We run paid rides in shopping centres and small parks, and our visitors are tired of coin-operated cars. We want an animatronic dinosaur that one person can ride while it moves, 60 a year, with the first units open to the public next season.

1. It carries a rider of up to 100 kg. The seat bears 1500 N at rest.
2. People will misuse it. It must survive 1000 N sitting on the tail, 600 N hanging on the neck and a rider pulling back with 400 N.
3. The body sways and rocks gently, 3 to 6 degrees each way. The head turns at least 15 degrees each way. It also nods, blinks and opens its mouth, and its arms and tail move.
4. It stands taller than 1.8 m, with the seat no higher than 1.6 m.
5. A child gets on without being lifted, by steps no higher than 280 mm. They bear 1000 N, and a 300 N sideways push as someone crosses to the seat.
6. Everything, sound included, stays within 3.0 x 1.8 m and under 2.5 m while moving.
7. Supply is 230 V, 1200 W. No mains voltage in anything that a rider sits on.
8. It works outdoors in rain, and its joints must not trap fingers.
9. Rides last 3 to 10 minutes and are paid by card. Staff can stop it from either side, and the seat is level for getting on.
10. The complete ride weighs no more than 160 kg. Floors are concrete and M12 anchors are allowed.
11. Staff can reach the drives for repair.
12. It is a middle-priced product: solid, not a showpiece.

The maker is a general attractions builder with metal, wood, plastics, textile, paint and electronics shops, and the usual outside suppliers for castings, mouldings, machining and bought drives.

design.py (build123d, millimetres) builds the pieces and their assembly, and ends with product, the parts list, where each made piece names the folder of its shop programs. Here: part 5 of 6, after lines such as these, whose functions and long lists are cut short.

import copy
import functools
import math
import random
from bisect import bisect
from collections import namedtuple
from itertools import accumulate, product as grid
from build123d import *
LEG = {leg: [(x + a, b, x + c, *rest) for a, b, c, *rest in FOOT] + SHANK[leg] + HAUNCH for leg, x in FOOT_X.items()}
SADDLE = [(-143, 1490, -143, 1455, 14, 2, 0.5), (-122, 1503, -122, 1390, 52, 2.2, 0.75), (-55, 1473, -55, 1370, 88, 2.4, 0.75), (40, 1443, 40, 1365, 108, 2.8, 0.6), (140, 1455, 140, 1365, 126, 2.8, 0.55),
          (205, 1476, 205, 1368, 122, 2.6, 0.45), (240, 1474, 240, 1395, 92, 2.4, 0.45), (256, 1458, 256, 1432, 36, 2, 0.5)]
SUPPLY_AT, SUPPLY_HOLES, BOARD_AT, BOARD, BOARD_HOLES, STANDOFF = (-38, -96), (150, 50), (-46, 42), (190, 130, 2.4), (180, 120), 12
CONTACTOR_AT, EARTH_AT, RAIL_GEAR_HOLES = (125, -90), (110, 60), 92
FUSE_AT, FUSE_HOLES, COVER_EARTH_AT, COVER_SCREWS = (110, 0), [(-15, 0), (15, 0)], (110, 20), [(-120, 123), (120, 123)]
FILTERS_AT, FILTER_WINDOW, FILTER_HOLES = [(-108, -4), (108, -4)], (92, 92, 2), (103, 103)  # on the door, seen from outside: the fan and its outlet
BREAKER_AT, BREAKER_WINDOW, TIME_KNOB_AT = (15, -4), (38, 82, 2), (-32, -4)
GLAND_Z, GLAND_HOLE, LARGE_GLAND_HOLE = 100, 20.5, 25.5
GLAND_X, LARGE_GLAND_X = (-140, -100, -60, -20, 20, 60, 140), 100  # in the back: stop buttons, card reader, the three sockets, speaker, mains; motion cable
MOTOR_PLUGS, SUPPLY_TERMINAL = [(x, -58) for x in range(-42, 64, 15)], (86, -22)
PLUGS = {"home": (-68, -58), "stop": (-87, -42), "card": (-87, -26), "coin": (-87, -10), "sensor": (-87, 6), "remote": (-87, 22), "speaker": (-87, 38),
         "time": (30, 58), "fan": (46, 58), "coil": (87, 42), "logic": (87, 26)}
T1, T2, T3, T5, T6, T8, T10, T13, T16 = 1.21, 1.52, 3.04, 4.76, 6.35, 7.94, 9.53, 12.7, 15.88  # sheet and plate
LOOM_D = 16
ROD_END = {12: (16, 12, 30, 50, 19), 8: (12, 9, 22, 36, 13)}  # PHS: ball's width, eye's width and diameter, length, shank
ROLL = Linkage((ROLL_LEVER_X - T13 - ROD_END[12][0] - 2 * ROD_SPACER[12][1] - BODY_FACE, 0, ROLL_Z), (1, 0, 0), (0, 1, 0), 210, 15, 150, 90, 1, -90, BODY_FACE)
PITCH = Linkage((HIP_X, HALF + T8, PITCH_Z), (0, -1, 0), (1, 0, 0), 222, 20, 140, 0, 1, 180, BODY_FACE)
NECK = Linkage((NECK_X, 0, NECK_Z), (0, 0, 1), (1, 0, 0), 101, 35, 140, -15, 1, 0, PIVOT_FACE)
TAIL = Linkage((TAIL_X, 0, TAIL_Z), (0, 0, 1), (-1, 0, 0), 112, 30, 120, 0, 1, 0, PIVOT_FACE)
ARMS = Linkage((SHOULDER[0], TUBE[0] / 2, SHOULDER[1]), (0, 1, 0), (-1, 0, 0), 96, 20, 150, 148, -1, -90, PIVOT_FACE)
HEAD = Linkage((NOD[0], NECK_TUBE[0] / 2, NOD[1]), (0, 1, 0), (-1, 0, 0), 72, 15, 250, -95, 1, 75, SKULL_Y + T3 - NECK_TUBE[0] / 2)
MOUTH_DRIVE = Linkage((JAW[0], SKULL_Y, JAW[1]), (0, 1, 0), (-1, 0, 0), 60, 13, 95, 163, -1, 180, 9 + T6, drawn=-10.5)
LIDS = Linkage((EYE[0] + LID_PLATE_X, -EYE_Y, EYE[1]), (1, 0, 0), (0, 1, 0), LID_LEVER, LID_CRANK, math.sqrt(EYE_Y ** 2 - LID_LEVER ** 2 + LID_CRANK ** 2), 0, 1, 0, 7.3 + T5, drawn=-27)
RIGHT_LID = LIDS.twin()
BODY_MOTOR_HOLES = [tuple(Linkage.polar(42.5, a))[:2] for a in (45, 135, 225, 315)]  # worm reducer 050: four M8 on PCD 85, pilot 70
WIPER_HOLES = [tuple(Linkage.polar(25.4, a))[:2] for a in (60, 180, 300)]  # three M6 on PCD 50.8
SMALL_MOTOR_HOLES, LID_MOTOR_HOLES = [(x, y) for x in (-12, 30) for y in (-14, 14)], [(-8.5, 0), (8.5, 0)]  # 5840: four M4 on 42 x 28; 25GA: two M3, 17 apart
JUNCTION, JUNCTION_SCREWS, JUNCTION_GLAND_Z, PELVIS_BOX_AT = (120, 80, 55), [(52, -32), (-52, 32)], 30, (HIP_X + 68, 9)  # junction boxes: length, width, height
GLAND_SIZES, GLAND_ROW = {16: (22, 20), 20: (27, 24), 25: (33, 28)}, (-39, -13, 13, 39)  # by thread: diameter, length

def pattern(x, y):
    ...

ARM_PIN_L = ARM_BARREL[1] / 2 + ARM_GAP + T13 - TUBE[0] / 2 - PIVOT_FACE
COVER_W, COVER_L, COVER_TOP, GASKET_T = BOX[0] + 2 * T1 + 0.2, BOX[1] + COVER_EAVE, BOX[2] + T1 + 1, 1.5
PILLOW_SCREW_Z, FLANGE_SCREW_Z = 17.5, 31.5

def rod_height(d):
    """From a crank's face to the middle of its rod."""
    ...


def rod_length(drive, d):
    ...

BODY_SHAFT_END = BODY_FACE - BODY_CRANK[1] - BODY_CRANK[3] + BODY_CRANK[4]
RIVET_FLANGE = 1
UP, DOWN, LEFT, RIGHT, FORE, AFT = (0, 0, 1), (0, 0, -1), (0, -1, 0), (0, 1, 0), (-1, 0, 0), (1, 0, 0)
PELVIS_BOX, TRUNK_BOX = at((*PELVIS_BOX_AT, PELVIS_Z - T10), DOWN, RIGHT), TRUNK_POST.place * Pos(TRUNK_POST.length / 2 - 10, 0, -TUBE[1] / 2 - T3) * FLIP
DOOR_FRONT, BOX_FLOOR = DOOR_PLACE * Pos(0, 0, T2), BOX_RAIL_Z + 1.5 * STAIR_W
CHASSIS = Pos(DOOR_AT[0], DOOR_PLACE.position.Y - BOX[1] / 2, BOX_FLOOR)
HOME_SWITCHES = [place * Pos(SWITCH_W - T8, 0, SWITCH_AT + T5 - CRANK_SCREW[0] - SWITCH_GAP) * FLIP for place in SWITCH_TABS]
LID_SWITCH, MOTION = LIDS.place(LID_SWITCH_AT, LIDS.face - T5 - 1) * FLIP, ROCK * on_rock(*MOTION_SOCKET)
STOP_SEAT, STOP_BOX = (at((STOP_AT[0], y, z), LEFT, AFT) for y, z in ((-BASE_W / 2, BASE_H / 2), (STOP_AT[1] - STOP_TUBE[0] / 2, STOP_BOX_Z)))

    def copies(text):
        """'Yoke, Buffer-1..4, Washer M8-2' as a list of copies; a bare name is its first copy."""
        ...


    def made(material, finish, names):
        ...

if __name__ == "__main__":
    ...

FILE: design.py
    def bought(what, material, finish, grams, *threads):
        return {"bought": what, "material": material, "finish": finish, "grams": grams, **({"threads": list(threads)} if threads else {})}

    def thread(male, d, start, end, pitch=None):
        return {"male": male, "d": d, "pitch": pitch or {3: 0.5, 4: 0.7, 5: 0.8, 6: 1, 8: 1.25, 10: 1.5, 12: 1.75}[d], "from": list(start), "to": list(end)}

    def tapped(d, depth, holes, z=0):
        return [thread(False, d, (*p, z), (*p, z - depth)) for p in holes]

    def unit(what, case, moving, grams, *threads, finish="dark grey paint", end=()):
        """The two parts of a bought unit; grams: of each; end: the threads of the moving one."""
        return {case: bought(what, "mild steel S235", finish, grams[0], *threads), moving: bought(what, "steel C45", "steel", grams[1], *end)}

    def motor(drive, grams, *threads, end=()):
        watts, rpm, ratio, _ = MOTORS[drive]
        name = drive.capitalize() + " motor"
        kind, guard = ("spur", "") if drive == "lid" else ("sealed worm" if ratio < 100 else "sealed worm and spur", ", with thermal cut-out")
        return unit(f"{kind} gear motor 24 V {watts} W {rpm} rpm {ratio}:1{guard}", name, name + " shaft", grams, *threads, end=end)

    def joined(how, first, others):
        return [[*copies(first), other, how] for other in copies(others)]

    def put(names, *moves):
        """A step: the way that the copies come from and how far, or several such moves from their place outward."""
        step = {"put": [names] if names[0] == "@" else copies(names)}
        if len(moves) == 2:
            return {**step, "from": list(moves[0]), "travel": moves[1]}
        return {**step, "path": [[v * far for v in way] for way, far in zip(moves[::2], moves[1::2])]} if moves else step

    def tied(names):
        return {"put": copies(names), "in_place": "tied"}

    def group(name, *steps):
        return {"group": name, "steps": list(steps)}

    def cable(d, finish, *legs):
        """legs: a body, then the points that the cable passes on it, each with its direction."""
        return {"d": d, "finish": finish, "through": [[body, list(point), list(way)] for body, *points in legs for point, way in zip(points[::2], points[1::2])]}

    def spot(place, *point):
        return [round(v, 2) for v in (place * Pos(*point)).position]

    def boxed(x, y, z):
        return spot(CHASSIS, x, y, z)

    def on_board(point, height=0):
        return boxed(BOARD_AT[0] + point[0], BOARD_AT[1] + point[1], T1 + STANDOFF + BOARD[2] + height)

    def into_box(x):
        """Up from a slack loop, which lets the drawer come out, and through the gland at x."""
        return boxed(x, -228, GLAND_Z - 34), UP, boxed(x, -194, GLAND_Z), RIGHT, boxed(x, -155, GLAND_Z), RIGHT

    def from_above(x):
        return boxed(x, -265, 230), DOWN, boxed(x, -268, 45), DOWN, boxed(x, -248, 25), RIGHT, boxed(x, -228, 45), UP, *into_box(x)

    def to_plug(name):
        return boxed(BOARD_AT[0] + PLUGS[name][0] + 10, BOARD_AT[1] + PLUGS[name][1] - 30, GLAND_Z - 10), RIGHT, on_board(PLUGS[name], 9), DOWN

    def side_gland(box, side, k, thread=16):
        return spot(box, GLAND_ROW[k], side * (JUNCTION[1] / 2 + GLAND_SIZES[thread][1]), JUNCTION_GLAND_Z)

    def up_the_neck(k):
        """The way of the k-th lead from the trunk box, past the neck's flange and behind its spokes."""
        return [("trunk", side_gland(TRUNK_BOX, -1, k), RIGHT, (-160, 135, 1195 + 15 * k), FORE, (-370, 135, 1232 + 5 * k), FORE, (-540, 70, 1225 + 5 * k), FORE,
                 (-690, 60, 1235 + 5 * k), FORE, (-757 + 5 * k, 57 - 2.6 * k, 1305), UP),
                ("neck", (-772 + 4 * k, 40 - 3 * k, 1385), (-0.25, -0.1, 1), (-806 + 4 * k, 35 - 3 * k, 1490), (-0.26, 0, 1))]

    def over_the_nod(y):
        return [("neck", (-822, y + 12, 1600), (-0.15, -0.1, 1), (-832, y, 1690), UP), ("head", (-890, y, 1735), FORE, (-970, y, 1752), FORE)]

    CABLE, SHIN = "black rubber", (-0.63, 0, 0.776)
    SKIN, GREY_GREEN, BLUE_GREY, CLAW, PINK, SANDSTONE = "#cfcfb8 plastic", "#93a596 plastic", "#7f98a0 plastic", "#7b8794 plastic", "#d9766c plastic", "#c9a980 plastic"
    PRIMER, SADDLE_RED, STRAP_RED = "dark grey paint", "#f0785c plastic", "#e83a2c plastic"
    # Each axis: its joint, the link that carries it, the link that it moves, its linkage, and the height of its rod above the crank's face
    AXES = {"roll": ("body roll", "base", "gimbal", ROLL, rod_height(12)), "pitch": ("body pitch", "gimbal", "trunk", PITCH, rod_height(12)),
            "neck": ("neck turn", "trunk", "neck", NECK, rod_height(8)), "nod": ("head nod", "neck", "head", HEAD, rod_height(8)),
            "jaw": ("jaw", "head", "jaw", MOUTH_DRIVE, 2), "lid": ("eyelids", "head", "left lid", LIDS, 1),
            "arm": ("arms", "trunk", "arms", ARMS, ARM_PIN_L + rod_height(8)), "tail": ("tail", "trunk", "tail", TAIL, rod_height(8))}
    # Watts, rpm, reduction, and the N m that the axis is rated for. There are no brakes: the worms hold the pose, and the friction of its spur gears holds the lids
    MOTORS = {"roll": (200, 1800, 120, 200), "pitch": (200, 1800, 80, 280), "neck": (50, 1800, 150, 20), "nod": (30, 7500, 500, 20),
              "jaw": (15, 8000, 200, 3), "lid": (3, 6000, 100, 0.2), "arm": (30, 1800, 90, 8), "tail": (50, 1800, 120, 15)}
    EFFICIENCY, RIDER_KG, PONY_SADDLE = 0.4, 100, "pony saddle with stirrups, on a steel tree"
    MOTION_CONNECTOR = "sealed keyed round connector MIL-DTL-5015 28-11, 4 contacts of 23 A and 18 of 13 A"
    # Each sleeve: the body that carries it, and the body that its other end follows
    SLEEVES = {"Neck sleeve": ("trunk", "neck"), "Nape sleeve": ("neck", "head"), "Tail sleeve": ("trunk", "tail"), "Inner knee sleeve": ("base", "trunk"),
               "Outer knee sleeve": ("base", "trunk"), "Inner arm sleeve": ("trunk", "arms"), "Outer arm sleeve": ("trunk", "arms")}
    SKIN_BONDS = {"Trunk skin": "Inner haunch skin, Outer haunch skin, Armpit skin, Shoulder skin, Neck sleeve, Tail sleeve", "Neck skin": "Neck sleeve, Nape sleeve",
                  "Head skin": "Nape sleeve", "Tail skin": "Tail sleeve", "Inner haunch skin": "Outer haunch skin, Inner knee sleeve", "Outer haunch skin": "Outer knee sleeve",
                  "Inner leg skin": "Inner knee sleeve", "Outer leg skin": "Outer knee sleeve", "Shoulder skin": "Armpit skin, Outer arm sleeve", "Armpit skin": "Inner arm sleeve",
                  "Inner arm skin": "Inner arm sleeve", "Outer arm skin": "Outer arm sleeve"}  # on each side

    def hinges(key):
        joint, on, moves, drive, lift = AXES[key]
        axis = [round(v, 6) for v in drive.plane.z_dir]
        return [{"name": joint, "type": "hinge", "on": on, "moves": moves, "at": drive.spot(), "axis": axis, "range": drive.range},
                {"name": f"{key} crank", "type": "hinge", "on": on, "moves": f"{key} crank", "at": drive.spot(drive.centre), "axis": axis},
                {"name": f"{key} rod", "type": "hinge", "on": f"{key} crank", "moves": f"{key} rod", "at": drive.spot(drive.throw, drive.face + lift), "axis": axis}]

    def loop(rod, moves, drive, lift):
        return {"between": [rod, moves], "at": drive.spot(drive.pin, drive.face + lift), "axis": [round(v, 6) for v in drive.plane.z_dir]}

    def sleeves_on(body):
        return [f"{name} {side}-1" for name, (carrier, _) in SLEEVES.items() for side in LEG if carrier == body]

    def rating(key):
        """Peak and speed are those at mid-stroke under the motor's full running power; the board ends a stall at 1.4 times that current"""
        (joint, _, _, drive, _), (watts, rpm, ratio, rated) = AXES[key], MOTORS[key]
        gearing = ratio * drive.lever / drive.crank
        return {"joint": joint, "by": copies(f"{key.capitalize()} motor, {key.capitalize()} motor shaft"), "rated": rated,
                "peak": round(EFFICIENCY * watts / (rpm * math.pi / 30) * gearing, 1), "speed": round(6 * rpm / gearing, 1)}

    def pose(seconds, **moves):
        return {"move": {AXES[key][0]: angle for key, angle in moves.items()}, "seconds": seconds}

    product = {
        "name": "Ride-on animatronic crested dinosaur",
        "yearly": 60,
        "pieces": {
            **made("mild steel S235", "black paint", "Near rail, Base end, Base cross member, Far rail, Anchor lug, Foot seat, Tie lug, Stair tie, Tie tab, "
                   "Stop seat, Stop flange, Stop arm, Stop post, Stop post cap"),
            **made("mild steel S235", PRIMER, "Pelvis beam, Beam cap, Outrigger, Outrigger cap, Hip seat, "
                   "Left thigh, Left shin, Left ankle, Right shin, Right ankle, Knee plate, Foot plate, Pelvis plate, Bearing pad, "
                   "Roll motor stand, Stand gusset, Switch tab, Roll tube, Gimbal post, Pitch tube, Stop bar, Front arm, Rear arm, Rear arm cap, Roll lever, Pitch motor plate, Middle spine, "
                   "Front spine, Rear spine, Trunk post, Box strip, Yoke, Pitch lug, Chest post, Neck upper plate, Pivot spacer, Neck lower plate, Arm motor plate, Arm lug, "
                   "Arm barrel, Rump post, Tail upper plate, Tail lower plate, Front saddle post, Rear saddle post, Saddle plate, Shaft flange, Neck foot, Neck spine, "
                   "Nod motor plate, Nod lug, Nod hub, Neck spoke, Neck hoop A, Neck hoop B, Neck hoop C, Neck stringer, Skull plate right, Skull spacer, Nod pin boss, "
                   "Skull plate left, Crest rod, Lid plate, Eye stem, Jaw hub, Jaw bone, Tail foot, Tail drop, Tail spine, Tail socket, Tail spoke A, Tail spoke B, Tail spoke C, Tail hoop A, "
                   "Tail hoop B, Tail hoop C, Tail stringer, Rib A, Rib B, Rib C, Rib D, Rib E, Rib F, Rib G, Keel rod, Hatch boss, Flank stringer, Arm hub, Arm bone, Stair runner, "
                   "Stair leg A, Stair leg B, Stair leg C, Stair leg D, Stair leg E, Stair rail, Stair post, Stair sill, Tread bar, Cross bar"),
            **made("steel C45", PRIMER, "Stub shaft"), **made("alloy steel 42CrMo4", PRIMER, "Pivot shaft"), **made("steel C45", "zinc steel", "Body crank, Jaw spindle, Lid spindle"),
            **made("mild steel S235", "zinc steel", "Large rod spacer, Neck lever, Neck crank, Small rod spacer, Tail lever, Tail crank, Arm sleeve, Arm shim, Arm lever, Arm crank, "
                   "Arm pin spacer, Nod crank, Nod sleeve, Nod spacer, Jaw lever, Jaw crank, Jaw link, Lid lever, Lid crank, Lid link, Lid spacer"),
            **made("mild steel S235", "#ee6a50 paint", "Grab loop"), **made("alloy steel 42CrMo4", "zinc steel", "Arm shaft"), **made("phosphor bronze", "bronze", "Jaw bush"),
            **made("brass C360", "brass", "Lid sleeve"), **made("ASA", GREY_GREEN, "Eyelid"), **made("foam", GREY_GREEN, "Lower eyelid"),
            **made("foam", SKIN, "Trunk skin left, Trunk skin right, Belly hatch, Tail skin left, Tail skin right, Neck skin left, Neck skin right, Jaw skin left, Jaw skin right, "
                   "Head skin left, Head skin right, Inner leg skin left, Outer leg skin left, Inner leg skin right, Outer leg skin right, Inner arm skin left, Outer arm skin left, "
                   "Inner arm skin right, Outer arm skin right, Inner haunch skin left, Outer haunch skin left, Inner haunch skin right, Outer haunch skin right, "
                   "Armpit skin left, Shoulder skin left, Armpit skin right, Shoulder skin right"),
            **made("fabric", SKIN, ", ".join(f"{name} {side}" for name in SLEEVES for side in LEG)),
            **made("plywood", "plywood", "Tread deck A, Tread deck B, Tread deck C, Tread deck D, Tread deck E"), **made("foam", "black rubber", "Door gasket"),
            **made("foam", PINK, "Tongue, Cheek lining, Palate"), **made("foam", GREY_GREEN, "Toes"), **made("resin", CLAW, "Toe claw, Hand claw"), **made("foam", BLUE_GREY, "Finger"),
            **made("steel DC01", "#c9a980 paint", "Box chassis, Box back, Rock door, Box cover"), **made("FR4", "green plastic", "Sequencer board"), **made("HDPE", SANDSTONE, "Rock"),
            **{f"Cap screw {size}": {"bought": f"ISO4762 {size}"} for size in "M3x6 M3x10 M4x6 M4x8 M5x12 M6x10 M6x16 M6x20 M8x16 M8x20 M8x25 M8x30 M8x45 M10x16 M12x25 M12x35 M14x35".split()},
            **{f"Set screw {size}": {"bought": f"ISO4026 {size}"} for size in "M3x4 M4x6 M5x8 M6x6 M6x8 M6x10 M8x16".split()},
            **{f"Nut {size}": {"bought": f"ISO4032 {size}"} for size in "M3 M5 M8 M12".split()}, **{f"Lock nut {size}": {"bought": f"ISO7040 {size}"} for size in "M10".split()},
            **{f"Washer {size}": {"bought": f"ISO7089 {size}"} for size in "M12 M14".split()}, "Lug bolt": {"bought": "ISO4017 M12x25"},
            "Switch nut": {"bought": "ISO4035 M12x1"}, "Bearing 6202 outer": {"bought": "BEARING 6202"}, "Bearing 6202 inner": {"bought": "BEARING 6202"},
            "Bearing 6201 outer": {"bought": "BEARING 6201"}, "Bearing 6201 inner": {"bought": "BEARING 6201"}, "Saddle bolt": {"bought": "ISO4762 M8x16"},
            "Earth stud": {"bought": "ISO4762 M5x12"}, "Tapping screw": {"bought": "TAPPING 4.2x9.5"},
            **{f"{key.capitalize()} rod": {"bought": f"ROD M{d}x{rod_length(AXES[key][3], d)}"} for key, d in (("roll", 12), ("pitch", 12), ("neck", 8), ("tail", 8), ("arm", 8), ("nod", 8))},
            **motor("roll", (5600, 400), *tapped(8, 14, BODY_MOTOR_HOLES), end=tapped(8, 19, [(0, 0)], BODY_SHAFT_END)),
            **motor("pitch", (5600, 400), *tapped(8, 14, BODY_MOTOR_HOLES), end=tapped(8, 19, [(0, 0)], BODY_SHAFT_END)),
            **motor("neck", (1300, 45), *tapped(6, 14, WIPER_HOLES)), **motor("tail", (1300, 45), *tapped(6, 14, WIPER_HOLES)), **motor("arm", (1200, 45), *tapped(6, 14, WIPER_HOLES)),
            **motor("nod", (540, 14), *tapped(4, 7, SMALL_MOTOR_HOLES)), **motor("jaw", (360, 12), *tapped(4, 7, SMALL_MOTOR_HOLES)), **motor("lid", (90, 2), *tapped(3, 5, LID_MOTOR_HOLES)),
            "Pillow block": bought("sealed pillow block bearing UCP206", "cast iron", "dark blue paint", 1050),
            "Pillow block ring": bought("sealed pillow block bearing UCP206", "bearing steel 100Cr6", "steel", 180, thread(False, 6, (15, 0, PILLOW_SCREW_Z), (20.4, 0, PILLOW_SCREW_Z))),
            "Flange unit": bought("sealed flange bearing UCFL205", "cast iron", "dark blue paint", 490),
            "Flange unit ring": bought("sealed flange bearing UCFL205", "bearing steel 100Cr6", "steel", 110, thread(False, 6, (12.5, 0, FLANGE_SCREW_Z), (16.9, 0, FLANGE_SCREW_Z))),
            **{name: piece for d, grams in ((12, (85, 20)), (8, (35, 7))) for name, piece in unit(
                f"rod end bearing PHS{d}", f"Rod end M{d}", f"Rod end ball M{d}", grams, thread(False, d, (ROD_END[d][3], 0, 0), (ROD_END[d][3] - 2 * d, 0, 0)), finish="zinc steel").items()},
            "Nod axle": bought("shoulder screw ISO 7379 12 x 70 M10", "alloy steel 42CrMo4", "blackened steel", 88, thread(True, 10, (0, 0, -70), (0, 0, -86))),
            "Shoulder screw 6x4": bought("shoulder screw 6 x 4 M5", "stainless steel 304", "stainless steel", 4, thread(True, 5, (0, 0, -4), (0, 0, -10))),
            "Shoulder screw 4x2": bought("shoulder screw 4 x 2 M3", "stainless steel 304", "stainless steel", 1.3, thread(True, 3, (0, 0, -2), (0, 0, -6))),
            "Shoulder screw 4x4": bought("shoulder screw 4 x 4 M3", "stainless steel 304", "stainless steel", 1.5, thread(True, 3, (0, 0, -4), (0, 0, -8))),
            "Tread screw": bought("countersunk tapping screw ISO 7050 4.8 x 25", "stainless steel 304", "stainless steel", 3, thread(True, 4.8, (0, 0, -3), (0, 0, -25), -1.6)),
            **{f"Spring pin 6x{length}": bought(f"slotted spring pin ISO 8752 6 x {length}", "spring steel", "blackened steel", round(0.14 * length, 1)) for length in (32, 40)},
            "Hatch washer": bought("wide washer 6.4 x 30 x 1.5", "stainless steel 304", "stainless steel", 8),
            "Shaft collar": bought("shaft collar DIN 705 15 mm", "mild steel S235", "zinc steel", 29, thread(False, 6, (7.5, 0, 6), (12.5, 0, 6))),
            "Buffer": bought("rubber buffer 30 x 15 with M8 stud", "rubber", "black rubber", 26, thread(True, 8, (0, 0, 0), (0, 0, 12))),
            "Tail whip": bought("glass-fibre rod 10 mm", "PA6-GF30", "white plastic", 31),
            "Eyeball": bought("painted acrylic eye 36 mm", "acrylic", "#b89a48 plastic", 28),
            "Home switch": bought("inductive proximity switch M12 24 V NPN, 4 mm range", "brass C360", "chrome", 30, thread(True, 12, (0, 0, 0), (0, 0, 50), 1)),
            "Lid switch": bought("inductive proximity switch M5 24 V NPN, 1.5 mm range", "stainless steel 304", "stainless steel", 4, thread(True, 5, (0, 0, 0), (0, 0, 25), 0.5)),
            "Lid switch nut": bought("thin nut M5 x 0.5", "stainless steel 304", "stainless steel", 0.7, thread(False, 5, (0, 0, 0), (0, 0, 2.7), 0.5)),
            "Pelvis box": bought("junction box IP65 120 x 80 x 55 with glands M25, M20 and four M16", "ABS", "light grey plastic", 220),
            "Junction box": bought("junction box IP65 120 x 80 x 55 with glands M20 and seven M16", "ABS", "light grey plastic", 220),
            "Motion socket": bought(MOTION_CONNECTOR, "aluminium A380", "black paint", 90), "Motion plug": bought(MOTION_CONNECTOR, "aluminium A380", "black paint", 170),
            "Power supply": bought("power supply 110/230 V to 24 V 50 A 1200 W with fan and terminal cover", "aluminium 5052-H32", "aluminium", 1900, *tapped(4, -6, pattern(*SUPPLY_HOLES))),
            "Breaker": bought("residual-current circuit breaker 230 V 16 A 30 mA, in a panel frame with a sealed flap", "PA6", "white plastic", 300, *tapped(4, -6, pattern(0, RAIL_GEAR_HOLES)[:2])),
            "Filter fan": bought("filter fan 24 V 4 W 50 m3/h IP54, 92 mm", "ABS", "light grey plastic", 200, *tapped(4, -7, pattern(*FILTER_HOLES))),
            "Exit filter": bought("exit filter IP54, 92 mm", "ABS", "light grey plastic", 80, *tapped(4, -7, pattern(*FILTER_HOLES))),
            "Time knob": bought("sealed potentiometer 10k with knob, 22 mm panel", "PA6", "black plastic", 25, thread(True, 22, (0, 0, 0), (0, 0, -20), 1)),
            "Contactor": bought("contactor 24 V DC 63 A, with mounting foot", "PA6", "white plastic", 380, *tapped(4, -5, pattern(0, RAIL_GEAR_HOLES)[:2])),
            "Standoff": bought("hexagon standoff M3 x 12", "brass C360", "brass", 2, *tapped(3, -12, [(0, 0)])),
            "Coil fuse": bought("fuse holder with 4 A blade fuse", "PA6", "black plastic", 15, *tapped(4, -7, FUSE_HOLES)),
            "Rivet nut": bought("knurled rivet nut M5", "stainless steel 304", "stainless steel", 2, *tapped(5, 13, [(0, 0)], RIVET_FLANGE)),
            "Gland": bought("cable gland M20", "PA6", "black plastic", 10, thread(True, 20, (0, 0, 0), (0, 0, -9), 1.5)),  # the insert that grips each cable is not drawn
            "Gland nut": bought("gland nut M20", "PA6", "black plastic", 2, thread(False, 20, (0, 0, 0), (0, 0, 5), 1.5)),
            "Large gland": bought("cable gland M25", "PA6", "black plastic", 16, thread(True, 25, (0, 0, 0), (0, 0, -9), 1.5)),
            "Large gland nut": bought("gland nut M25", "PA6", "black plastic", 3, thread(False, 25, (0, 0, 0), (0, 0, 5), 1.5)),
            "Panel socket": bought("sealed round panel socket M22", "zinc", "chrome", 25, thread(True, 22, (0, 0, 0), (0, 0, -20), 1)),
            "Capped socket": bought("sealed round panel socket M22, threaded for a cap", "zinc", "chrome", 25, thread(True, 22, (0, 0, 0), (0, 0, -20), 1), thread(True, 26, (0, 0, 3), (0, 0, 9), 1)),
            "Socket cap": bought("screw cap with chain", "zinc", "chrome", 90, thread(False, 26, (0, 0, 4), (0, 0, 9), 1)),
            "Stop button": bought("latching emergency stop button 22 mm, two contacts", "PA6", "red plastic", 50, thread(True, 22, (0, 0, 0), (0, 0, -20), 1)),
            "Stop box": bought("latching emergency stop button in a box IP65, two contacts, cable entry behind", "ABS", "#f0c020 plastic", 200),
            "Card reader": bought("card reader 24 V, 22 mm panel", "ABS", "black plastic", 45, thread(True, 22, (0, 0, 0), (0, 0, -20), 1)),
            "Panel nut": bought("panel nut M22", "brass C360", "chrome", 13, thread(False, 22, (0, 0, 0), (0, 0, 6), 1)),
            "Speaker": bought("active outdoor speaker 24 V 30 W", "ABS", "dark grey plastic", 2500),
            "Saddle seat": bought(PONY_SADDLE, "leather", SADDLE_RED, 2600),  # leather and padding over steel
            "Saddle plug": bought("blanking plug 15 mm", "TPE", SADDLE_RED, 2),
            **{f"Saddle flap {side}": bought(PONY_SADDLE, "leather", SADDLE_RED, 300) for side in LEG},
            **{f"Saddle pad {side}": bought(PONY_SADDLE, "felt", "light grey plastic", 130) for side in LEG},
            **{f"Stirrup leather {side}": bought(PONY_SADDLE, "leather", STRAP_RED, 25) for side in LEG},
            "Stirrup": bought(PONY_SADDLE, "stainless steel 304", "stainless steel", 380),
            "Stirrup tread": bought(PONY_SADDLE, "rubber", "black rubber", 45),
            "Saddle ring": bought(PONY_SADDLE, "stainless steel 304", "stainless steel", 36),
            **{f"Billet {side}": bought(PONY_SADDLE, "leather", STRAP_RED, 25) for side in LEG},
            "Girth": bought("webbing girth 44 mm", "fabric", STRAP_RED, 120),
            "Crupper": bought("webbing flank strap 26 mm with two buckles", "fabric", STRAP_RED, 130)},
        "bodies": {
            "base": copies("Near rail"),
            "gimbal": copies("Roll tube, Gimbal post, Pitch tube, Stub shaft-1..4, Stop bar-1, Front arm, Rear arm, Rear arm cap, Roll lever, Pitch motor plate, Switch tab-2, Buffer-1..2, "
                "Pitch motor, Cap screw M8x20-1..4, Pillow block ring-1..4, Set screw M6x6-1..4, Switch nut-2, Switch nut-4, Home switch-2, Large rod spacer-2, Rod end ball M12-2, "
                "Cap screw M12x35-2"),
            "trunk": copies("Pillow block-3..4, Middle spine, Front spine, Rear spine, Trunk post, Box strip, Yoke, Bearing pad-3..4, Stop bar-2, Pitch lug, Chest post, "
                "Neck upper plate, Pivot spacer-1..2, Neck lower plate, Arm motor plate, Arm lug, Arm barrel, Rump post, Tail upper plate, Tail lower plate, Front saddle post, "
                "Rear saddle post, Saddle plate, Grab loop, Buffer-3..4, Junction box, Cap screw M4x8-3..4, Arm motor, Cap screw M6x16-1..3, Flange unit-1..4, Washer M12-1..8, "
                "Cap screw M12x25-9..16, Neck motor, Cap screw M6x20-1..6, Tail motor, Bearing 6202 outer-1..2, Washer M14-5..8, Cap screw M14x35-5..8, Large rod spacer-4, "
                "Rod end ball M12-4, Cap screw M12x35-4, Rib A-1..2, Rib B-1..2, Rib C-1..2, Rib D-1..2, Rib E-1..2, Rib F-1..2, Rib G-1..2, Keel rod, Hatch boss-1..3, "
                "Flank stringer-1..2, Trunk skin left, Trunk skin right, Belly hatch, Hatch washer-1..3, Cap screw M6x10-1..3, Saddle seat, Saddle flap left, Saddle flap right, "
                "Saddle pad left, Saddle pad right, Billet left, Billet right, Saddle ring-1..6, Stirrup leather left, Stirrup leather right, Stirrup-1..2, Stirrup tread-1..2, "
                "Saddle bolt-1..4, Saddle plug-1..4, Girth, Crupper, Inner haunch skin left, Outer haunch skin left, Inner haunch skin right, Outer haunch skin right, "
                "Armpit skin left, Shoulder skin left, Armpit skin right, Shoulder skin right") + sleeves_on("trunk"),
            "neck": copies("Flange unit ring-1..2, Neck lever, Pivot shaft-1, Shaft flange-1, Spring pin 6x40-1, Set screw M6x6-5..6, Small rod spacer-2, Rod end ball M8-2, "
                "Cap screw M8x25-2, Neck foot, Neck spine, Nod motor plate, Nod lug-1..2, Nod hub, Neck spoke-1..6, Neck hoop A, Neck hoop B, Neck hoop C, Neck stringer-1..2, "
                "Nod motor, Cap screw M4x8-5..8, Bearing 6201 outer-1..2, Cap screw M8x16-1..4, Neck skin left, Neck skin right") + sleeves_on("neck"),
            "tail": copies("Flange unit ring-3..4, Tail lever, Pivot shaft-2, Shaft flange-2, Spring pin 6x40-2, Set screw M6x6-7..8, Small rod spacer-4, Rod end ball M8-4, "
                "Cap screw M8x25-4, Tail foot, Tail drop, Tail spine, Tail socket, Tail spoke A-1..2, Tail spoke B-1..2, Tail spoke C-1..2, Tail hoop A, Tail hoop B, Tail hoop C, "
                "Tail stringer, Tail whip, Cap screw M8x25-7..10, Tail skin left, Tail skin right"),
            "arms": copies("Bearing 6202 inner-1..2, Arm sleeve, Arm shaft, Arm shim-1..2, Shaft collar, Set screw M6x6-9, Arm lever, Spring pin 6x32-1..3, Small rod spacer-5, "
                "Rod end ball M8-6, Cap screw M8x25-5, Arm hub-1..2, Arm bone-1..2, Inner arm skin left, Outer arm skin left, Inner arm skin right, Outer arm skin right, "
                "Finger-1..6, Hand claw-1..8"),
            "head": copies("Bearing 6201 inner-1..2, Nod sleeve, Nod spacer-1..2, Skull plate right, Skull spacer-1..4, Nod pin boss, Skull plate left, Crest rod, Lid plate, Eye stem-1..2, "
                "Jaw bush-1..2, Lid sleeve-1..2, Jaw motor, Cap screw M4x8-9..12, Lid motor, Cap screw M3x6-1..2, Lid switch, Lid switch nut-1..2, Eyeball-1..2, Nod axle, Lock nut M10, "
                "Lower eyelid-1..2, Small rod spacer-7, Rod end ball M8-8, Cap screw M8x30-3, Head skin left, Cheek lining-1..2, Palate, Head skin right"),
            "jaw": copies("Jaw hub, Jaw bone, Jaw spindle, Set screw M6x8-1..2, Jaw lever, Shoulder screw 6x4-2, Jaw skin left, Jaw skin right, Tongue"),
            "left lid": copies("Lid spindle-1, Lid lever-1, Set screw M3x4-1, Shoulder screw 4x2, Eyelid-1"),
            "right lid": copies("Lid spindle-2, Lid lever-2, Set screw M3x4-2, Shoulder screw 4x4-2, Lid spacer, Eyelid-2"),
            "pitch crank": copies("Pitch motor shaft, Body crank-2, Cap screw M8x30-2, Set screw M8x16-2, Large rod spacer-3, Rod end ball M12-3, Cap screw M12x35-3"),
            "roll crank": copies("Roll motor shaft, Body crank-1, Cap screw M8x30-1, Set screw M8x16-1, Large rod spacer-1, Rod end ball M12-1, Cap screw M12x35-1"),
            "roll rod": copies("Roll rod, Nut M12-5..6, Rod end M12-1..2"),
            "arm crank": copies("Arm motor shaft, Arm crank, Set screw M6x10-3, Arm pin spacer, Rod end ball M8-5, Cap screw M8x45"),
            "neck crank": copies("Neck motor shaft, Neck crank, Set screw M6x10-1, Small rod spacer-1, Rod end ball M8-1, Cap screw M8x25-1"),
            "neck rod": copies("Neck rod, Nut M8-1..2, Rod end M8-1..2"),
            "tail crank": copies("Tail motor shaft, Tail crank, Set screw M6x10-2, Small rod spacer-3, Rod end ball M8-3, Cap screw M8x25-3"),
            "tail rod": copies("Tail rod, Nut M8-3..4, Rod end M8-3..4"), "arm rod": copies("Arm rod, Nut M8-5..6, Rod end M8-5..6"),
            "pitch rod": copies("Pitch rod, Nut M12-7..8, Rod end M12-3..4"),
            "nod crank": copies("Nod motor shaft, Nod crank, Set screw M5x8, Small rod spacer-6, Rod end ball M8-7, Cap screw M8x25-6"),
            "jaw crank": copies("Jaw motor shaft, Jaw crank, Set screw M4x6, Shoulder screw 6x4-1"),
            "lid crank": copies("Lid motor shaft, Lid crank, Set screw M3x4-3, Shoulder screw 4x4-1"), "jaw rod": copies("Jaw link"),
            "lid rod": copies("Lid link-1"), "right lid rod": copies("Lid link-2"),
            "nod rod": copies("Nod rod, Nut M8-7..8, Rod end M8-7..8"),
        },
        "joins": [
            # MIG fillet welds
            *joined("weld", "Near rail", "Base end-1..2, Base cross member, Anchor lug-1..2, Foot seat-1, Stop seat"),
            *joined("weld", "Stop arm", "Stop flange, Stop post"), *joined("weld", "Stop post", "Stop post cap"),
            *joined("weld", "Far rail", "Base end-1..2, Base cross member, Anchor lug-3..4, Foot seat-2, Tie lug-1..2"), *joined("weld", "Base end-1", "Anchor lug-1, Anchor lug-4"),
            *joined("weld", "Base end-2", "Anchor lug-2..3, Foot seat-2"), *joined("weld", "Left thigh", "Pelvis beam, Left shin, Knee plate-3..4"),
            *joined("weld", "Pelvis beam", "Beam cap-1..2, Hip seat"), *joined("weld", "Outrigger", "Pelvis beam, Outrigger cap, Pelvis plate"),
            *joined("weld", "Right shin", "Hip seat, Right ankle, Knee plate-5..6"), *joined("weld", "Pelvis plate", "Pelvis beam, Bearing pad-1..2, Roll motor stand, Stand gusset"),
            *joined("weld", "Left shin", "Left ankle, Knee plate-1..4"), *joined("weld", "Left ankle", "Knee plate-1..2, Foot plate-1"),
            *joined("weld", "Right ankle", "Knee plate-5..6, Foot plate-2"), *joined("weld", "Roll motor stand", "Stand gusset, Switch tab-1"),
            *joined("weld", "Roll tube", "Gimbal post, Stub shaft-1..2, Stop bar-1"), *joined("weld", "Pitch tube", "Gimbal post, Stub shaft-3..4, Front arm, Rear arm"),
            *joined("weld", "Rear arm", "Rear arm cap"),
            *joined("weld", "Gimbal post", "Front arm, Rear arm"), *joined("weld", "Front arm", "Roll lever"), *joined("weld", "Pitch motor plate", "Rear arm, Switch tab-2"),
            *joined("weld", "Middle spine", "Front spine, Rear spine, Trunk post, Front saddle post, Rib C-1..2, Rib D-1..2"),
            *joined("weld", "Front spine", "Chest post, Neck upper plate, Rib A-1..2, Rib B-1..2"),
            *joined("weld", "Rear spine", "Pitch lug, Rump post, Rear saddle post, Rib E-1..2, Rib F-1..2, Rib G-1..2"), *joined("weld", "Trunk post", "Box strip, Yoke"),
            *joined("weld", "Yoke", "Bearing pad-3..4, Stop bar-2"), *joined("weld", "Chest post", "Neck lower plate, Arm motor plate, Arm lug"),
            *joined("weld", "Pivot spacer-1", "Neck upper plate, Neck lower plate"), *joined("weld", "Arm barrel", "Arm motor plate, Arm lug"),
            *joined("weld", "Tail upper plate", "Rump post, Pivot spacer-2"), *joined("weld", "Pivot spacer-2", "Tail lower plate"),
            *joined("weld", "Saddle plate", "Front saddle post, Rear saddle post, Grab loop"), *joined("weld", "Pivot shaft-1", "Shaft flange-1"),
            *joined("weld", "Pivot shaft-2", "Shaft flange-2"), *joined("weld", "Neck spine", "Neck foot, Nod motor plate, Nod lug-1..2, Neck spoke-1..6"),
            *joined("weld", "Nod hub", "Nod lug-1..2"), *joined("weld", "Neck hoop A", "Neck spoke-1..2, Neck stringer-1..2"),
            *joined("weld", "Neck hoop B", "Neck spoke-3..4, Neck stringer-1..2"), *joined("weld", "Neck hoop C", "Neck spoke-5..6, Neck stringer-1..2"),
            *joined("weld", "Skull plate right", "Skull spacer-1..4, Nod pin boss, Lid plate"), *joined("weld", "Skull plate left", "Skull spacer-1..4, Nod pin boss, Lid plate"),
            *joined("weld", "Lid plate", "Eye stem-1..2"), *([f"Anchor lug-{k}", f"Nut M12-{k}", "weld"] for k in range(1, 5)),
            *joined("weld", "Crest rod", "Skull spacer-2..3"), *joined("weld", "Jaw hub", "Jaw bone"), *joined("weld", "Tail drop", "Tail foot, Tail spine"),
            *joined("weld", "Tail spine", "Tail socket, Tail spoke A-1..2, Tail spoke B-1..2, Tail spoke C-1..2"), *joined("weld", "Tail hoop A", "Tail spoke A-1..2, Tail stringer"),
            *joined("weld", "Tail hoop B", "Tail spoke B-1..2, Tail stringer"), *joined("weld", "Tail hoop C", "Tail spoke C-1..2, Tail stringer"),
            *joined("weld", "Keel rod", "Rib A-1..2, Rib B-1..2, Rib C-1..2, Rib D-1..2, Rib E-1..2, Rib F-1..2, Rib G-1..2, Hatch boss-1..3"),
            *joined("weld", "Flank stringer-1", "Rib B-1, Rib C-1, Rib D-1, Rib E-1"), *joined("weld", "Flank stringer-2", "Rib B-2, Rib C-2, Rib D-2, Rib E-2"),
            *joined("weld", "Arm hub-1", "Arm bone-1"), *joined("weld", "Arm hub-2", "Arm bone-2"),
            *joined("weld", "Stair runner-1", "Stair leg A-1, Stair leg B-1, Stair leg C-1, Stair leg D-1, Stair leg E-1, Stair sill-1..2, Stair tie-1..2"),
            *joined("weld", "Stair runner-2", "Stair leg A-2, Stair leg B-2, Stair leg C-2, Stair leg D-2, Stair leg E-2, Stair sill-1..2"),
            *joined("weld", "Stair leg A-1", "Tread bar-1"), *joined("weld", "Stair leg A-2", "Tread bar-1"),
            *joined("weld", "Stair leg B-1", "Tread bar-2, Cross bar-1"), *joined("weld", "Stair leg B-2", "Tread bar-2, Cross bar-1"),
            *joined("weld", "Stair leg C-1", "Tread bar-3, Cross bar-2"), *joined("weld", "Stair leg C-2", "Tread bar-3, Cross bar-2"),
            *joined("weld", "Stair leg D-1", "Tread bar-4, Cross bar-3, Stair rail-1..2"), *joined("weld", "Stair leg D-2", "Tread bar-4, Cross bar-3, Stair rail-3..4"),
            *joined("weld", "Stair leg E-1", "Tread bar-6, Stair sill-3, Stair rail-1..2"), *joined("weld", "Stair leg E-2", "Tread bar-6, Stair sill-3, Stair rail-3..4"),
            *joined("weld", "Stair post-1", "Tread bar-5, Cross bar-4, Stair rail-2"), *joined("weld", "Stair post-2", "Tread bar-5, Cross bar-4, Stair rail-4"),
            *joined("weld", "Stair rail-1", "Cross bar-5..6"), *joined("weld", "Stair rail-3", "Cross bar-5..6"),
            *joined("weld", "Stair tie-1", "Tie tab-1"), *joined("weld", "Stair tie-2", "Tie tab-2"), *joined("weld", "Box chassis", "Box back, Rock door"),
            # bushes, spring pins and plugs
            *joined("press", "Skull plate right", "Jaw bush-2"), *joined("press", "Skull plate left", "Jaw bush-1"), *joined("press", "Lid plate", "Lid sleeve-1..2"),
            *joined("press", "Pivot shaft-1", "Spring pin 6x40-1"), *joined("press", "Pivot shaft-2", "Spring pin 6x40-2"), *joined("press", "Arm shaft", "Spring pin 6x32-1..3"),
            *joined("press", "Saddle seat", "Saddle plug-1..4"),
            # retaining compound; every screw in the figure has threadlocker too, which is not listed
            *joined("glue", "Nod hub", "Bearing 6201 outer-1..2"), *joined("glue", "Arm barrel", "Bearing 6202 outer-1..2"),
            # contact adhesive on the foam, epoxy on the rest; to change a drive of neck or head, its sleeve is opened along the seam and sewn again
            *joined("glue", "Trunk skin left", "Rib C-1, Rib E-1, Rib F-1, Flank stringer-1, Trunk skin right"),
            *joined("glue", "Trunk skin right", "Rib C-2, Rib E-2, Rib F-2, Flank stringer-2"),
            *joined("glue", "Tail skin left", "Tail hoop A, Tail hoop B, Tail hoop C, Tail skin right"), *joined("glue", "Tail skin right", "Tail hoop A, Tail hoop B, Tail hoop C"),
            *joined("glue", "Neck skin left", "Neck hoop B, Neck hoop C, Neck skin right"), *joined("glue", "Neck skin right", "Neck hoop B, Neck hoop C"),
            *joined("glue", "Jaw skin left", "Jaw bone, Jaw skin right, Tongue"), *joined("glue", "Jaw skin right", "Jaw bone, Tongue"),
            *joined("glue", "Head skin right", "Skull plate right, Crest rod, Cheek lining-2, Head skin left"),
            *joined("glue", "Head skin left", "Skull plate left, Crest rod, Cheek lining-1, Palate"),
            *joined("glue", "Inner leg skin left", "Left shin, Left ankle, Outer leg skin left, Toes-1"),
            *joined("glue", "Outer leg skin left", "Left shin, Left ankle, Toes-1"),
            *joined("glue", "Inner leg skin right", "Right shin, Right ankle, Outer leg skin right, Toes-2"), *joined("glue", "Outer leg skin right", "Right shin, Right ankle, Toes-2"),
            *joined("glue", "Toes-1", "Toe claw-1..3"), *joined("glue", "Toes-2", "Toe claw-4..6"),
            *joined("glue", "Inner arm skin left", "Arm bone-1, Outer arm skin left, Finger-2..3, Hand claw-7"),
            *joined("glue", "Outer arm skin left", "Arm bone-1, Finger-1..2, Hand claw-7"),
            *joined("glue", "Inner arm skin right", "Arm bone-2, Outer arm skin right, Finger-4..5, Hand claw-8"),
            *joined("glue", "Outer arm skin right", "Arm bone-2, Finger-5..6, Hand claw-8"), *joined("glue", "Finger-1", "Hand claw-1"), *joined("glue", "Finger-2", "Hand claw-2"),
            *joined("glue", "Finger-3", "Hand claw-3"), *joined("glue", "Finger-4", "Hand claw-4"), *joined("glue", "Finger-5", "Hand claw-5"),
            *joined("glue", "Finger-6", "Hand claw-6"), *joined("glue", "Tail socket", "Tail whip"), *joined("glue", "Eye stem-1", "Eyeball-1"),
            *joined("glue", "Eye stem-2", "Eyeball-2"), *joined("glue", "Lid spindle-1", "Eyelid-1"), *joined("glue", "Lid spindle-2", "Eyelid-2"),
            *joined("glue", "Eyeball-1", "Lower eyelid-1"), *joined("glue", "Eyeball-2", "Lower eyelid-2"), *joined("glue", "Rock door", "Door gasket"),
            *joined("glue", "Tread deck A", "Tread bar-1, Cross bar-1"), *joined("glue", "Tread deck B", "Tread bar-2, Cross bar-2"),
            *joined("glue", "Tread deck C", "Tread bar-3, Cross bar-3"), *joined("glue", "Tread deck D", "Tread bar-4, Cross bar-4"), *joined("glue", "Tread deck E", "Tread bar-5..6"),
            *(join for side in LEG for first, others in SKIN_BONDS.items() for join in joined("glue", f"{first} {side}", ", ".join(f"{other} {side}" for other in others.split(", ")))),
            # the halves of each sleeve are sewn together on the figure
            *([f"{name} sleeve left-1", f"{name} sleeve right-1", "sew"] for name in ("Neck", "Nape", "Tail")),
            *([f"Inner {name} sleeve {side}-1", f"Outer {name} sleeve {side}-1", "sew"] for name in ("knee", "arm") for side in LEG),
            *joined("tie", "Crupper", "Saddle ring-1..2"),
            # rivet nuts for the door
            *joined("crimp", "Rock", "Rivet nut-1..4"),
        ],
        "joints": [*(joint for key in AXES for joint in hinges(key)),
                   {"name": "right eyelid", "type": "hinge", "on": "head", "moves": "right lid", "at": RIGHT_LID.spot(), "axis": list(AFT)},
                   {"name": "right lid rod", "type": "hinge", "on": "lid crank", "moves": "right lid rod", "at": LIDS.spot(LIDS.throw, LIDS.face + 3), "axis": list(AFT)}],
        "loops": [*(loop(f"{key} rod", *axis[2:]) for key, axis in AXES.items()), loop("right lid rod", "right lid", RIGHT_LID, 3)],
        "slings": [[f"{name} {side}-1", *ends] for name, ends in SLEEVES.items() for side in LEG],
        "drives": [rating(key) for key in AXES],
        "tools": [{"on": "Saddle plate-1", "at": [SADDLE[3][0], 0, SADDLE[3][1] + 200], "payload_kg": RIDER_KG}],  # the rider's centre of mass
        "carries": [{"on": ["Saddle plate-1"], "newtons": 1500}, {"on": ["Tread deck E-1"], "newtons": 1000}, {"on": ["Tread deck C-1"], "newtons": 1000}],
        "beside": ["Speaker-1"],

        # Rails: mains 110/230 V 16 A, by the floor cord to the breaker on the door, and on to the supply. Chassis and cover each have an earth stud on bare metal;
        #     a core of the motion cable earths the figure's frame at the pelvis box, and the ties earth the stair's.
        #   24 V 50 A from the supply. The drives take it through the contactor: 30.2 A running, 42.3 A with all at their current limit.
        #     Controller, inputs, fan, speaker and coil take 2.3 A ahead of the contactor, through the 4 A fuse, so that no drive can reset them.
        #   5 V 0.1 A from the board's own regulator, for its controller.
        # The contactor's coil lies in series with the three stop buttons and an output of the board, which closes it only for a ride. After a stop, a new ride must be started.
        # Each motor hangs on a fused MOSFET output of the board, which starts it softly, by the motion cable, the plug in the rock, the loom up the right leg and the pelvis box.
        #   A shunt in each output limits it to 1.4 times its running current and ends the ride at a stall; the lid motor has a resettable 0.3 A fuse instead.
        #   Roll and pitch motors 10.4 A each (15 A fuses, 2.5 mm2, the plug's 23 A contacts), straight from the pelvis box, as are their two home switches (inputs 1 and 2);
        #   neck and tail 2.6 A, nod and arms 1.6 A, jaw 0.8 A, lids 0.2 A (0.75 mm2) and the lid switch (input 3) by the trunk loom and the trunk box.
        # Card reader and coin socket (input 4), the sockets for infrared sensor and remote (5, 6), the stop loop (7) and the drives' rail (8) reach the controller through optocouplers.
        #   Speaker, fan and ride-time knob each have a cable to the board. No brakes, no encoders. The leads of one load are drawn as one cable
        "cables": [
            # mains cord to its gland, live and neutral on to the breaker, breaker to the supply, and earth wires to the chassis, the supply, the cover and the motion cable
            cable(9, CABLE, ("base", (-1180, 2400, 4.5), (0.83, -0.56, 0), (-220, 1750, 4.5), (0.83, -0.56, 0), (610, 1190, 4.5), LEFT, (610, 1035, 35), LEFT, (610, 985, 35), LEFT,
                             (610, 870, 35), LEFT, (480, 800, 30), FORE, (110, 800, 30), FORE, (20, 680, 30), LEFT, *into_box(GLAND_X[6]))),
            cable(7, CABLE, ("base", boxed(GLAND_X[6], -155, GLAND_Z), RIGHT, boxed(GLAND_X[6], -20, GLAND_Z), RIGHT, boxed(40, 60, GLAND_Z), FORE, boxed(-15, 113.5, 98), RIGHT)),
            cable(7, CABLE, ("base", boxed(-15, 113.5, 60), LEFT, boxed(50, 60, 70), (0.6, -0.8, 0), boxed(78, -60, 85), LEFT, boxed(78, -140, 31.2), DOWN)),
            cable(3, "green rubber", ("base", boxed(GLAND_X[6], -155, GLAND_Z), RIGHT, boxed(GLAND_X[6] + 6, -20, GLAND_Z - 10), RIGHT, boxed(*EARTH_AT, 12), DOWN)),
            cable(3, "green rubber", ("base", boxed(*EARTH_AT, 12), UP, boxed(92, -40, 80), LEFT, boxed(78, -125, 31.2), DOWN)),
            cable(3, "green rubber", ("base", boxed(*EARTH_AT, 12), UP, boxed(140, 90, 60), UP, boxed(*COVER_EARTH_AT, COVER_TOP - 12), UP)),
            cable(3, "green rubber", ("base", boxed(*EARTH_AT, 12), UP, boxed(100, -40, GLAND_Z), LEFT, boxed(LARGE_GLAND_X, -161, GLAND_Z), LEFT)),
            # 24 V for the drives: supply to contactor, contactor to board, return
            cable(6, "red rubber", ("base", boxed(78, -80, 31.2), UP, boxed(100, -100, 90), (0.7, -0.7, 0), boxed(125, -121, 51.2), DOWN)),
            cable(6, "red rubber", ("base", boxed(125, -59, 51.2), UP, boxed(115, 0, 70), (-0.3, 0.8, -0.5), on_board((SUPPLY_TERMINAL[0] + 6, SUPPLY_TERMINAL[1] + 5), 6), FORE)),
            cable(6, CABLE, ("base", boxed(78, -55, 31.2), UP, boxed(78, -48, 66), (0, 0.6, 0.8), boxed(90, -5, 62), (0, 0.7, -0.7), on_board((SUPPLY_TERMINAL[0] + 6, SUPPLY_TERMINAL[1] - 5), 6), FORE)),
            # 24 V for the controller through its fuse; coil, fan and knob
            cable(3, "red rubber", ("base", boxed(78, -95, 31.2), UP, boxed(90, -45, 70), RIGHT, boxed(FUSE_AT[0] - 12, FUSE_AT[1], 27.2), DOWN)),
            cable(3, "red rubber", ("base", boxed(FUSE_AT[0] + 12, FUSE_AT[1], 27.2), UP, boxed(80, 35, 60), (-0.75, 0.65, 0), on_board(PLUGS["logic"]), DOWN)),
            cable(4, CABLE, ("base", boxed(140, -59, 51.2), UP, boxed(95, 20, 80), (-0.5, 0.85, 0), on_board(PLUGS["coil"]), DOWN)),
            cable(4, CABLE, ("base", spot(DOOR_FRONT, FILTERS_AT[0][0] + 44, FILTERS_AT[0][1], -45), LEFT, boxed(30, 100, 60), (-0.9, 0, -0.4), on_board(PLUGS["fan"]), DOWN)),
            cable(4, CABLE, ("base", spot(DOOR_FRONT, *TIME_KNOB_AT, -20), LEFT, boxed(20, 95, 62), (-0.8, -0.6, 0), on_board(PLUGS["time"]), DOWN)),
            # the stop buttons, one after the other; card reader
            cable(6, CABLE, ("base", (-290, 901, 985), LEFT, (-305, 720, 920), LEFT, (-320, 536, 930), LEFT)),
            cable(6, CABLE, ("base", (-320, 536, 930), RIGHT, (-265, 600, 890), (0.8, 0, -0.6), (-130, 610, 770), (0.6, 0, -0.8), (92, 625, 520), DOWN, (92, 625, 150), DOWN,
                             (170, 625, 36), AFT, (400, 610, 36), AFT, (500, 515, 35), LEFT, (500, 465, 35), LEFT, (450, 330, 3), LEFT, (415, 150, 3), LEFT, (415, -290, 3), LEFT,
                             (385, -355, 3), FORE, (345, -355, 50), UP, (345, -349, 860), UP, spot(STOP_BOX, 0, 0, 0), LEFT)),
            cable(6, CABLE, ("base", (-320, 536, 930), RIGHT, (-300, 610, 840), DOWN, *from_above(GLAND_X[0]), *to_plug("stop"))),
            cable(6, CABLE, ("base", (-200, 901, 985), LEFT, (-215, 640, 820), DOWN, *from_above(GLAND_X[1]), *to_plug("card"))),
            # the three sockets, speaker
            cable(6, CABLE, ("base", (-335, 536, 168), RIGHT, (-330, 590, 166), RIGHT, (-315, 680, 90), DOWN, (-230, 680, 40), AFT, *into_box(GLAND_X[2]), *to_plug("coin"))),
            cable(6, CABLE, ("base", (-330, 515, 45), RIGHT, (-325, 600, 45), RIGHT, (-200, 760, 30), AFT, (-140, 680, 40), LEFT, *into_box(GLAND_X[3]), *to_plug("sensor"))),
            cable(6, CABLE, ("base", (-200, 536, 162), RIGHT, (-200, 590, 162), RIGHT, (-190, 700, 100), DOWN, (-100, 680, 50), LEFT, *into_box(GLAND_X[4]), *to_plug("remote"))),
            cable(6, CABLE, ("base", (-297, 1170, 40), AFT, (-200, 1170, 3), AFT, (400, 1170, 3), AFT, (565, 1035, 35), LEFT, (565, 985, 35), LEFT, (565, 870, 35), LEFT, (480, 830, 30), FORE,
                             (60, 830, 30), FORE, (-60, 690, 30), LEFT, *into_box(GLAND_X[5]), *to_plug("speaker"))),
            # the motion cable's cores, from the home switches' plug and the eight motors' plugs, and the cable itself to the socket in the rock
            *(cable(d, CABLE, ("base", on_board(p), UP, boxed(p[0] - 20, -50, GLAND_Z - 10), (0.6, -0.8, 0), boxed(LARGE_GLAND_X, -161, GLAND_Z), LEFT))
              for p, d in zip([PLUGS["home"], *MOTOR_PLUGS], (3, 3, 3, 3, 3, 3, 3, 5, 5))),
            cable(LOOM_D, CABLE, ("base", boxed(LARGE_GLAND_X, -161, GLAND_Z), LEFT, boxed(LARGE_GLAND_X, -199, GLAND_Z), LEFT, (-20, 566, 222), DOWN, (-20, 650, 135), (0, 0.8, -0.6),
                                  (70, 750, 45), AFT, (480, 720, 40), AFT, (610, 600, 62), LEFT, spot(MOTION, 0, 0, -36), LEFT)),
            # loom: from its plug over the floor, in at the right heel, up behind the column to the pelvis box
            cable(LOOM_D, CABLE, ("base", spot(MOTION, 0, 0, 90), LEFT, (625, 290, 20), LEFT, (545, 205, 50), (-0.85, 0, 0.5), (415, 200, 135), FORE, (364, 200, 186), UP, (364, 200, 245), UP,
                                  (345, 200, 291), SHIN, (10, 200, 698), SHIN, (-45, 180, 780), (-0.2, -0.5, 0.85), spot(PELVIS_BOX, JUNCTION[0] / 2 + GLAND_SIZES[25][1], 0, JUNCTION_GLAND_Z), LEFT)),
            # pelvis box to the roll motor and its home switch, the pitch motor and its home switch, and the trunk box
            cable(8, CABLE, ("base", side_gland(PELVIS_BOX, 1, 0), AFT, (45, -70, 832), LEFT, (0, -120, 865), FORE, (-120, -122, 890), FORE, (-300, -100, 890), FORE, (-368.3, -50, 959.7), UP)),
            cable(4, CABLE, ("base", side_gland(PELVIS_BOX, 1, 3), AFT, (36, 85, 835), RIGHT, (-10, 122, 875), FORE, (-120, 125, 890), FORE, (-270, 125, 980), UP, (-300, 98, 1120), UP,
                             (-300, 104, 1212), UP, spot(HOME_SWITCHES[0], 0, 0, 50), (0, -0.84, -0.54))),
            cable(8, CABLE, ("base", side_gland(PELVIS_BOX, 1, 2), AFT, (55, 75, 845), (0, 0.8, 0.6), (25, 140, 920), UP), ("gimbal", (15, 150, 1010), UP, (10, 109.5, 1050), LEFT)),
            cable(4, CABLE, ("base", side_gland(PELVIS_BOX, 1, 1), AFT, (60, -50, 850), (0, -0.7, 0.7), (40, -100, 910), UP),
                  ("gimbal", (15, -90, 1030), UP, (25, -25, 1090), RIGHT, (72, 2, 1108), AFT, spot(HOME_SWITCHES[1], 0, 0, 50), (0.47, 0, -0.88))),
            cable(12, CABLE, ("base", spot(PELVIS_BOX, -JUNCTION[0] / 2 - GLAND_SIZES[20][1], 0, JUNCTION_GLAND_Z), LEFT, (-30, -135, 860), (0.3, -0.3, 0.9), (0, -145, 960), UP),
                  ("trunk", (-30, -125, 1085), (-0.4, 0, 0.9), side_gland(TRUNK_BOX, 1, 0, 20), RIGHT)),
            # trunk box to the tail, neck and arm motors
            cable(6, CABLE, ("trunk", side_gland(TRUNK_BOX, 1, 1), LEFT, (20, -120, 1130), (0.5, 0, -0.85), (80, -110, 900), DOWN, (85, -20, 815), RIGHT, (126.8, 28, 818), AFT)),
            cable(6, CABLE, ("trunk", side_gland(TRUNK_BOX, 1, 3), LEFT, (-150, -120, 1235), FORE, (-390, -140, 1190), FORE, (-476.5, -72, 1128), FORE)),
            cable(6, CABLE, ("trunk", side_gland(TRUNK_BOX, 1, 2), LEFT, (-160, -150, 1180), FORE, (-380, -165, 1060), (-0.6, 0, -0.8), (-452, -60, 915), RIGHT, (-452, -6.6, 963.8), UP)),
            # trunk box, up the neck, to the nod motor, the jaw motor, the lid motor and the lid switch
            cable(4, CABLE, *up_the_neck(0), ("neck", (-850, 27, 1568), FORE, (-886, 6, 1552), (-0.1, -0.5, -0.85), (-878.4, -2, 1518), (0.26, 0, -0.97))),
            cable(4, CABLE, *up_the_neck(1), *over_the_nod(10), ("head", (-1020.3, 14, 1757.6), FORE)),
            cable(4, CABLE, *up_the_neck(2), *over_the_nod(0), ("head", (-1040, 0, 1792), (-0.7, 0, 0.7), (-1110, 0, 1822), FORE, (-1138, 0, 1853.8), UP)),
            cable(3, CABLE, *up_the_neck(3), *over_the_nod(-10), ("head", (-1050, -8, 1798), (-0.7, 0, 0.7), (-1120, 20, 1835), (-0.7, 0.2, 0.7), (-1140, 20, 1872), UP, spot(LID_SWITCH, 0, 0, 25), AFT)),
        ],
        # The frames are welded in jigs; the ribs are welded on after the drives are in, and their paint is touched up
        "order": [
            put("Near rail"), put("Base end-1..2", RIGHT, 490), put("Base cross member", RIGHT, 450), put("Far rail", RIGHT, 50), put("Anchor lug-1..4", UP, 80),
            put("Foot seat-1..2", UP, 30), put("Tie lug-1..2", RIGHT, 20), put("Stop seat", LEFT, 20), put("Nut M12-1..4", UP, 80), put("Lug bolt-1..4", UP, 100),
            group("legs and pelvis",
                put("Pelvis beam"), put("Beam cap-1", LEFT, 10), put("Beam cap-2", RIGHT, 10), put("Outrigger", FORE, 10), put("Outrigger cap", FORE, 10), put("Hip seat", DOWN, 10),
                put("Left thigh", DOWN, 10), put("Left shin", DOWN, 20), put("Left ankle", DOWN, 20), put("Right shin", DOWN, 710), put("Right ankle", DOWN, 170),
                put("Knee plate-1", LEFT, 20), put("Knee plate-2", RIGHT, 420), put("Knee plate-3", LEFT, 20), put("Knee plate-4", RIGHT, 420), put("Knee plate-5", LEFT, 420),
                put("Knee plate-6", RIGHT, 20), put("Foot plate-1..2", DOWN, 20), put("Pelvis plate", UP, 10), put("Bearing pad-1..2", UP, 30), put("Roll motor stand", UP, 30),
                put("Stand gusset", UP, 380), put("Switch tab-1", AFT, 720)),
            put("@legs and pelvis", UP, 10), put("Cap screw M12x25-1..2", UP, 40, LEFT, 100), put("Cap screw M12x25-3..4", UP, 1160), put("Cap screw M12x25-5..6", UP, 40, LEFT, 500),
            put("Cap screw M12x25-7..8", UP, 1160), put("Pelvis box", AFT, 520), put("Cap screw M4x8-1..2", DOWN, 70, AFT, 500),
            group("gimbal",
                put("Roll tube"), put("Gimbal post", UP, 10), put("Pitch tube", UP, 10), put("Stub shaft-1", FORE, 20), put("Stub shaft-2", AFT, 20), put("Stub shaft-3", LEFT, 20),
                put("Stub shaft-4", RIGHT, 20), put("Stop bar-1", DOWN, 10), put("Front arm", FORE, 120), put("Rear arm", AFT, 120), put("Rear arm cap", AFT, 10), put("Roll lever", FORE, 40),
                put("Pitch motor plate", RIGHT, 160), put("Switch tab-2", LEFT, 200), put("Buffer-1..2", DOWN, 40), put("Pitch motor, Pitch motor shaft", RIGHT, 190),
                put("Cap screw M8x20-1..4", LEFT, 220), put("Pillow block-1, Pillow block ring-1", FORE, 60), put("Pillow block-2, Pillow block ring-2", AFT, 50, LEFT, 260),
                put("Pillow block-3, Pillow block ring-3", LEFT, 60), put("Pillow block-4, Pillow block ring-4", RIGHT, 60), put("Set screw M6x6-1", LEFT, 160),
                put("Set screw M6x6-2", RIGHT, 160), put("Set screw M6x6-3", FORE, 120), put("Set screw M6x6-4", AFT, 320)),
            put("@gimbal", UP, 370), put("Washer M14-1", UP, 350), put("Washer M14-2", LEFT, 210), put("Washer M14-3", UP, 350), put("Washer M14-4", RIGHT, 270),
            put("Cap screw M14x35-1", UP, 380), put("Cap screw M14x35-2", UP, 60, LEFT, 210), put("Cap screw M14x35-3", UP, 380), put("Cap screw M14x35-4", UP, 60, RIGHT, 260),
            put("Roll motor, Roll motor shaft", FORE, 570), put("Cap screw M8x20-5..8", AFT, 750), put("Body crank-1", AFT, 730), put("Body crank-2", LEFT, 280),
            put("Cap screw M8x30-1", AFT, 720), put("Cap screw M8x30-2", LEFT, 280),
            put("Set screw M8x16-1", (0, 0.843, 0.538), 130), put("Set screw M8x16-2", (-0.467, 0, 0.884), 280), put("Switch nut-1", AFT, 720), put("Switch nut-2", LEFT, 270),
            put("Home switch-1", (0, 0.843, 0.538), 110), put("Home switch-2", (-0.467, 0, 0.884), 260), put("Switch nut-3", (0, 0.843, 0.538), 90),
            put("Switch nut-4", (-0.467, 0, 0.884), 230), put("Large rod spacer-1", AFT, 670), put("Large rod spacer-2", FORE, 630),
            group("roll rod",
                put("Roll rod"), put("Nut M12-5..6", (0, -0.869, -0.495), 90), put("Rod end M12-1, Rod end ball M12-1", (0, 0.869, 0.495), 40),
                put("Rod end M12-2, Rod end ball M12-2", (0, -0.869, -0.495), 40)),
            put("@roll rod", UP, 180), put("Cap screw M12x35-1", AFT, 680), put("Cap screw M12x35-2", FORE, 640),
            group("trunk frame",
                put("Middle spine"), put("Front spine", FORE, 10), put("Rear spine", AFT, 20), put("Trunk post", DOWN, 200), put("Box strip", LEFT, 70), put("Yoke", DOWN, 20),
                put("Bearing pad-3..4", DOWN, 30), put("Stop bar-2", DOWN, 30), put("Pitch lug", LEFT, 150), put("Chest post", DOWN, 230), put("Neck upper plate", FORE, 10),
                put("Pivot spacer-1", DOWN, 280), put("Neck lower plate", FORE, 260), put("Arm motor plate", RIGHT, 150), put("Arm lug", LEFT, 150), put("Arm barrel", LEFT, 230),
                put("Rump post", DOWN, 140), put("Tail upper plate", DOWN, 10), put("Pivot spacer-2", DOWN, 10), put("Tail lower plate", DOWN, 10), put("Front saddle post", UP, 10),
                put("Rear saddle post", UP, 160), put("Saddle plate", UP, 10), put("Grab loop", UP, 10), put("Buffer-3..4", DOWN, 220), put("Junction box", LEFT, 240),
                put("Cap screw M4x8-3..4", AFT, 70, LEFT, 210), put("Arm motor, Arm motor shaft", LEFT, 230), put("Cap screw M6x16-1..3", RIGHT, 160),
                put("Flange unit-1, Flange unit ring-1", UP, 290), put("Flange unit-2, Flange unit ring-2", DOWN, 320), put("Washer M12-1..2", UP, 280),
                put("Washer M12-3..4", DOWN, 310), put("Cap screw M12x25-9..10", UP, 300), put("Cap screw M12x25-11..12", DOWN, 330), put("Neck lever", RIGHT, 190),
                group("neck shaft",
                    put("Pivot shaft-1"), put("Shaft flange-1", UP, 20)),
                put("@neck shaft", UP, 430), put("Spring pin 6x40-1", (-0.655, 0.756, 0), 100), put("Set screw M6x6-5..6", FORE, 40),
                put("Neck motor, Neck motor shaft", DOWN, 61, LEFT, 170), put("Cap screw M6x20-1", UP, 30, LEFT, 160), put("Cap screw M6x20-2..3", UP, 400), put("Neck crank", UP, 370),
                put("Set screw M6x10-1", (0.858, 0.514, 0), 12, UP, 370), put("Small rod spacer-1..2", UP, 360),
                group("neck rod",
                    put("Neck rod"), put("Nut M8-1..2", (-0.407, 0.914, 0), 100), put("Rod end M8-1, Rod end ball M8-1", (0.407, -0.914, 0), 30),
                    put("Rod end M8-2, Rod end ball M8-2", (-0.407, 0.914, 0), 30)),
                put("@neck rod", AFT, 50, RIGHT, 250), put("Cap screw M8x25-1..2", UP, 370), put("Flange unit-3, Flange unit ring-3", UP, 600),
                put("Flange unit-4, Flange unit ring-4", DOWN, 10), put("Washer M12-5..6", UP, 590), put("Washer M12-7..8", DOWN, 30), put("Cap screw M12x25-13..14", UP, 610),
                put("Cap screw M12x25-15..16", DOWN, 60), put("Tail lever", LEFT, 190),
                group("tail shaft",
                    put("Pivot shaft-2"), put("Shaft flange-2", UP, 20)),
                put("@tail shaft", UP, 740), put("Spring pin 6x40-2", (0.744, -0.669, 0), 90), put("Set screw M6x6-7..8", AFT, 40), put("Tail motor, Tail motor shaft", DOWN, 80),
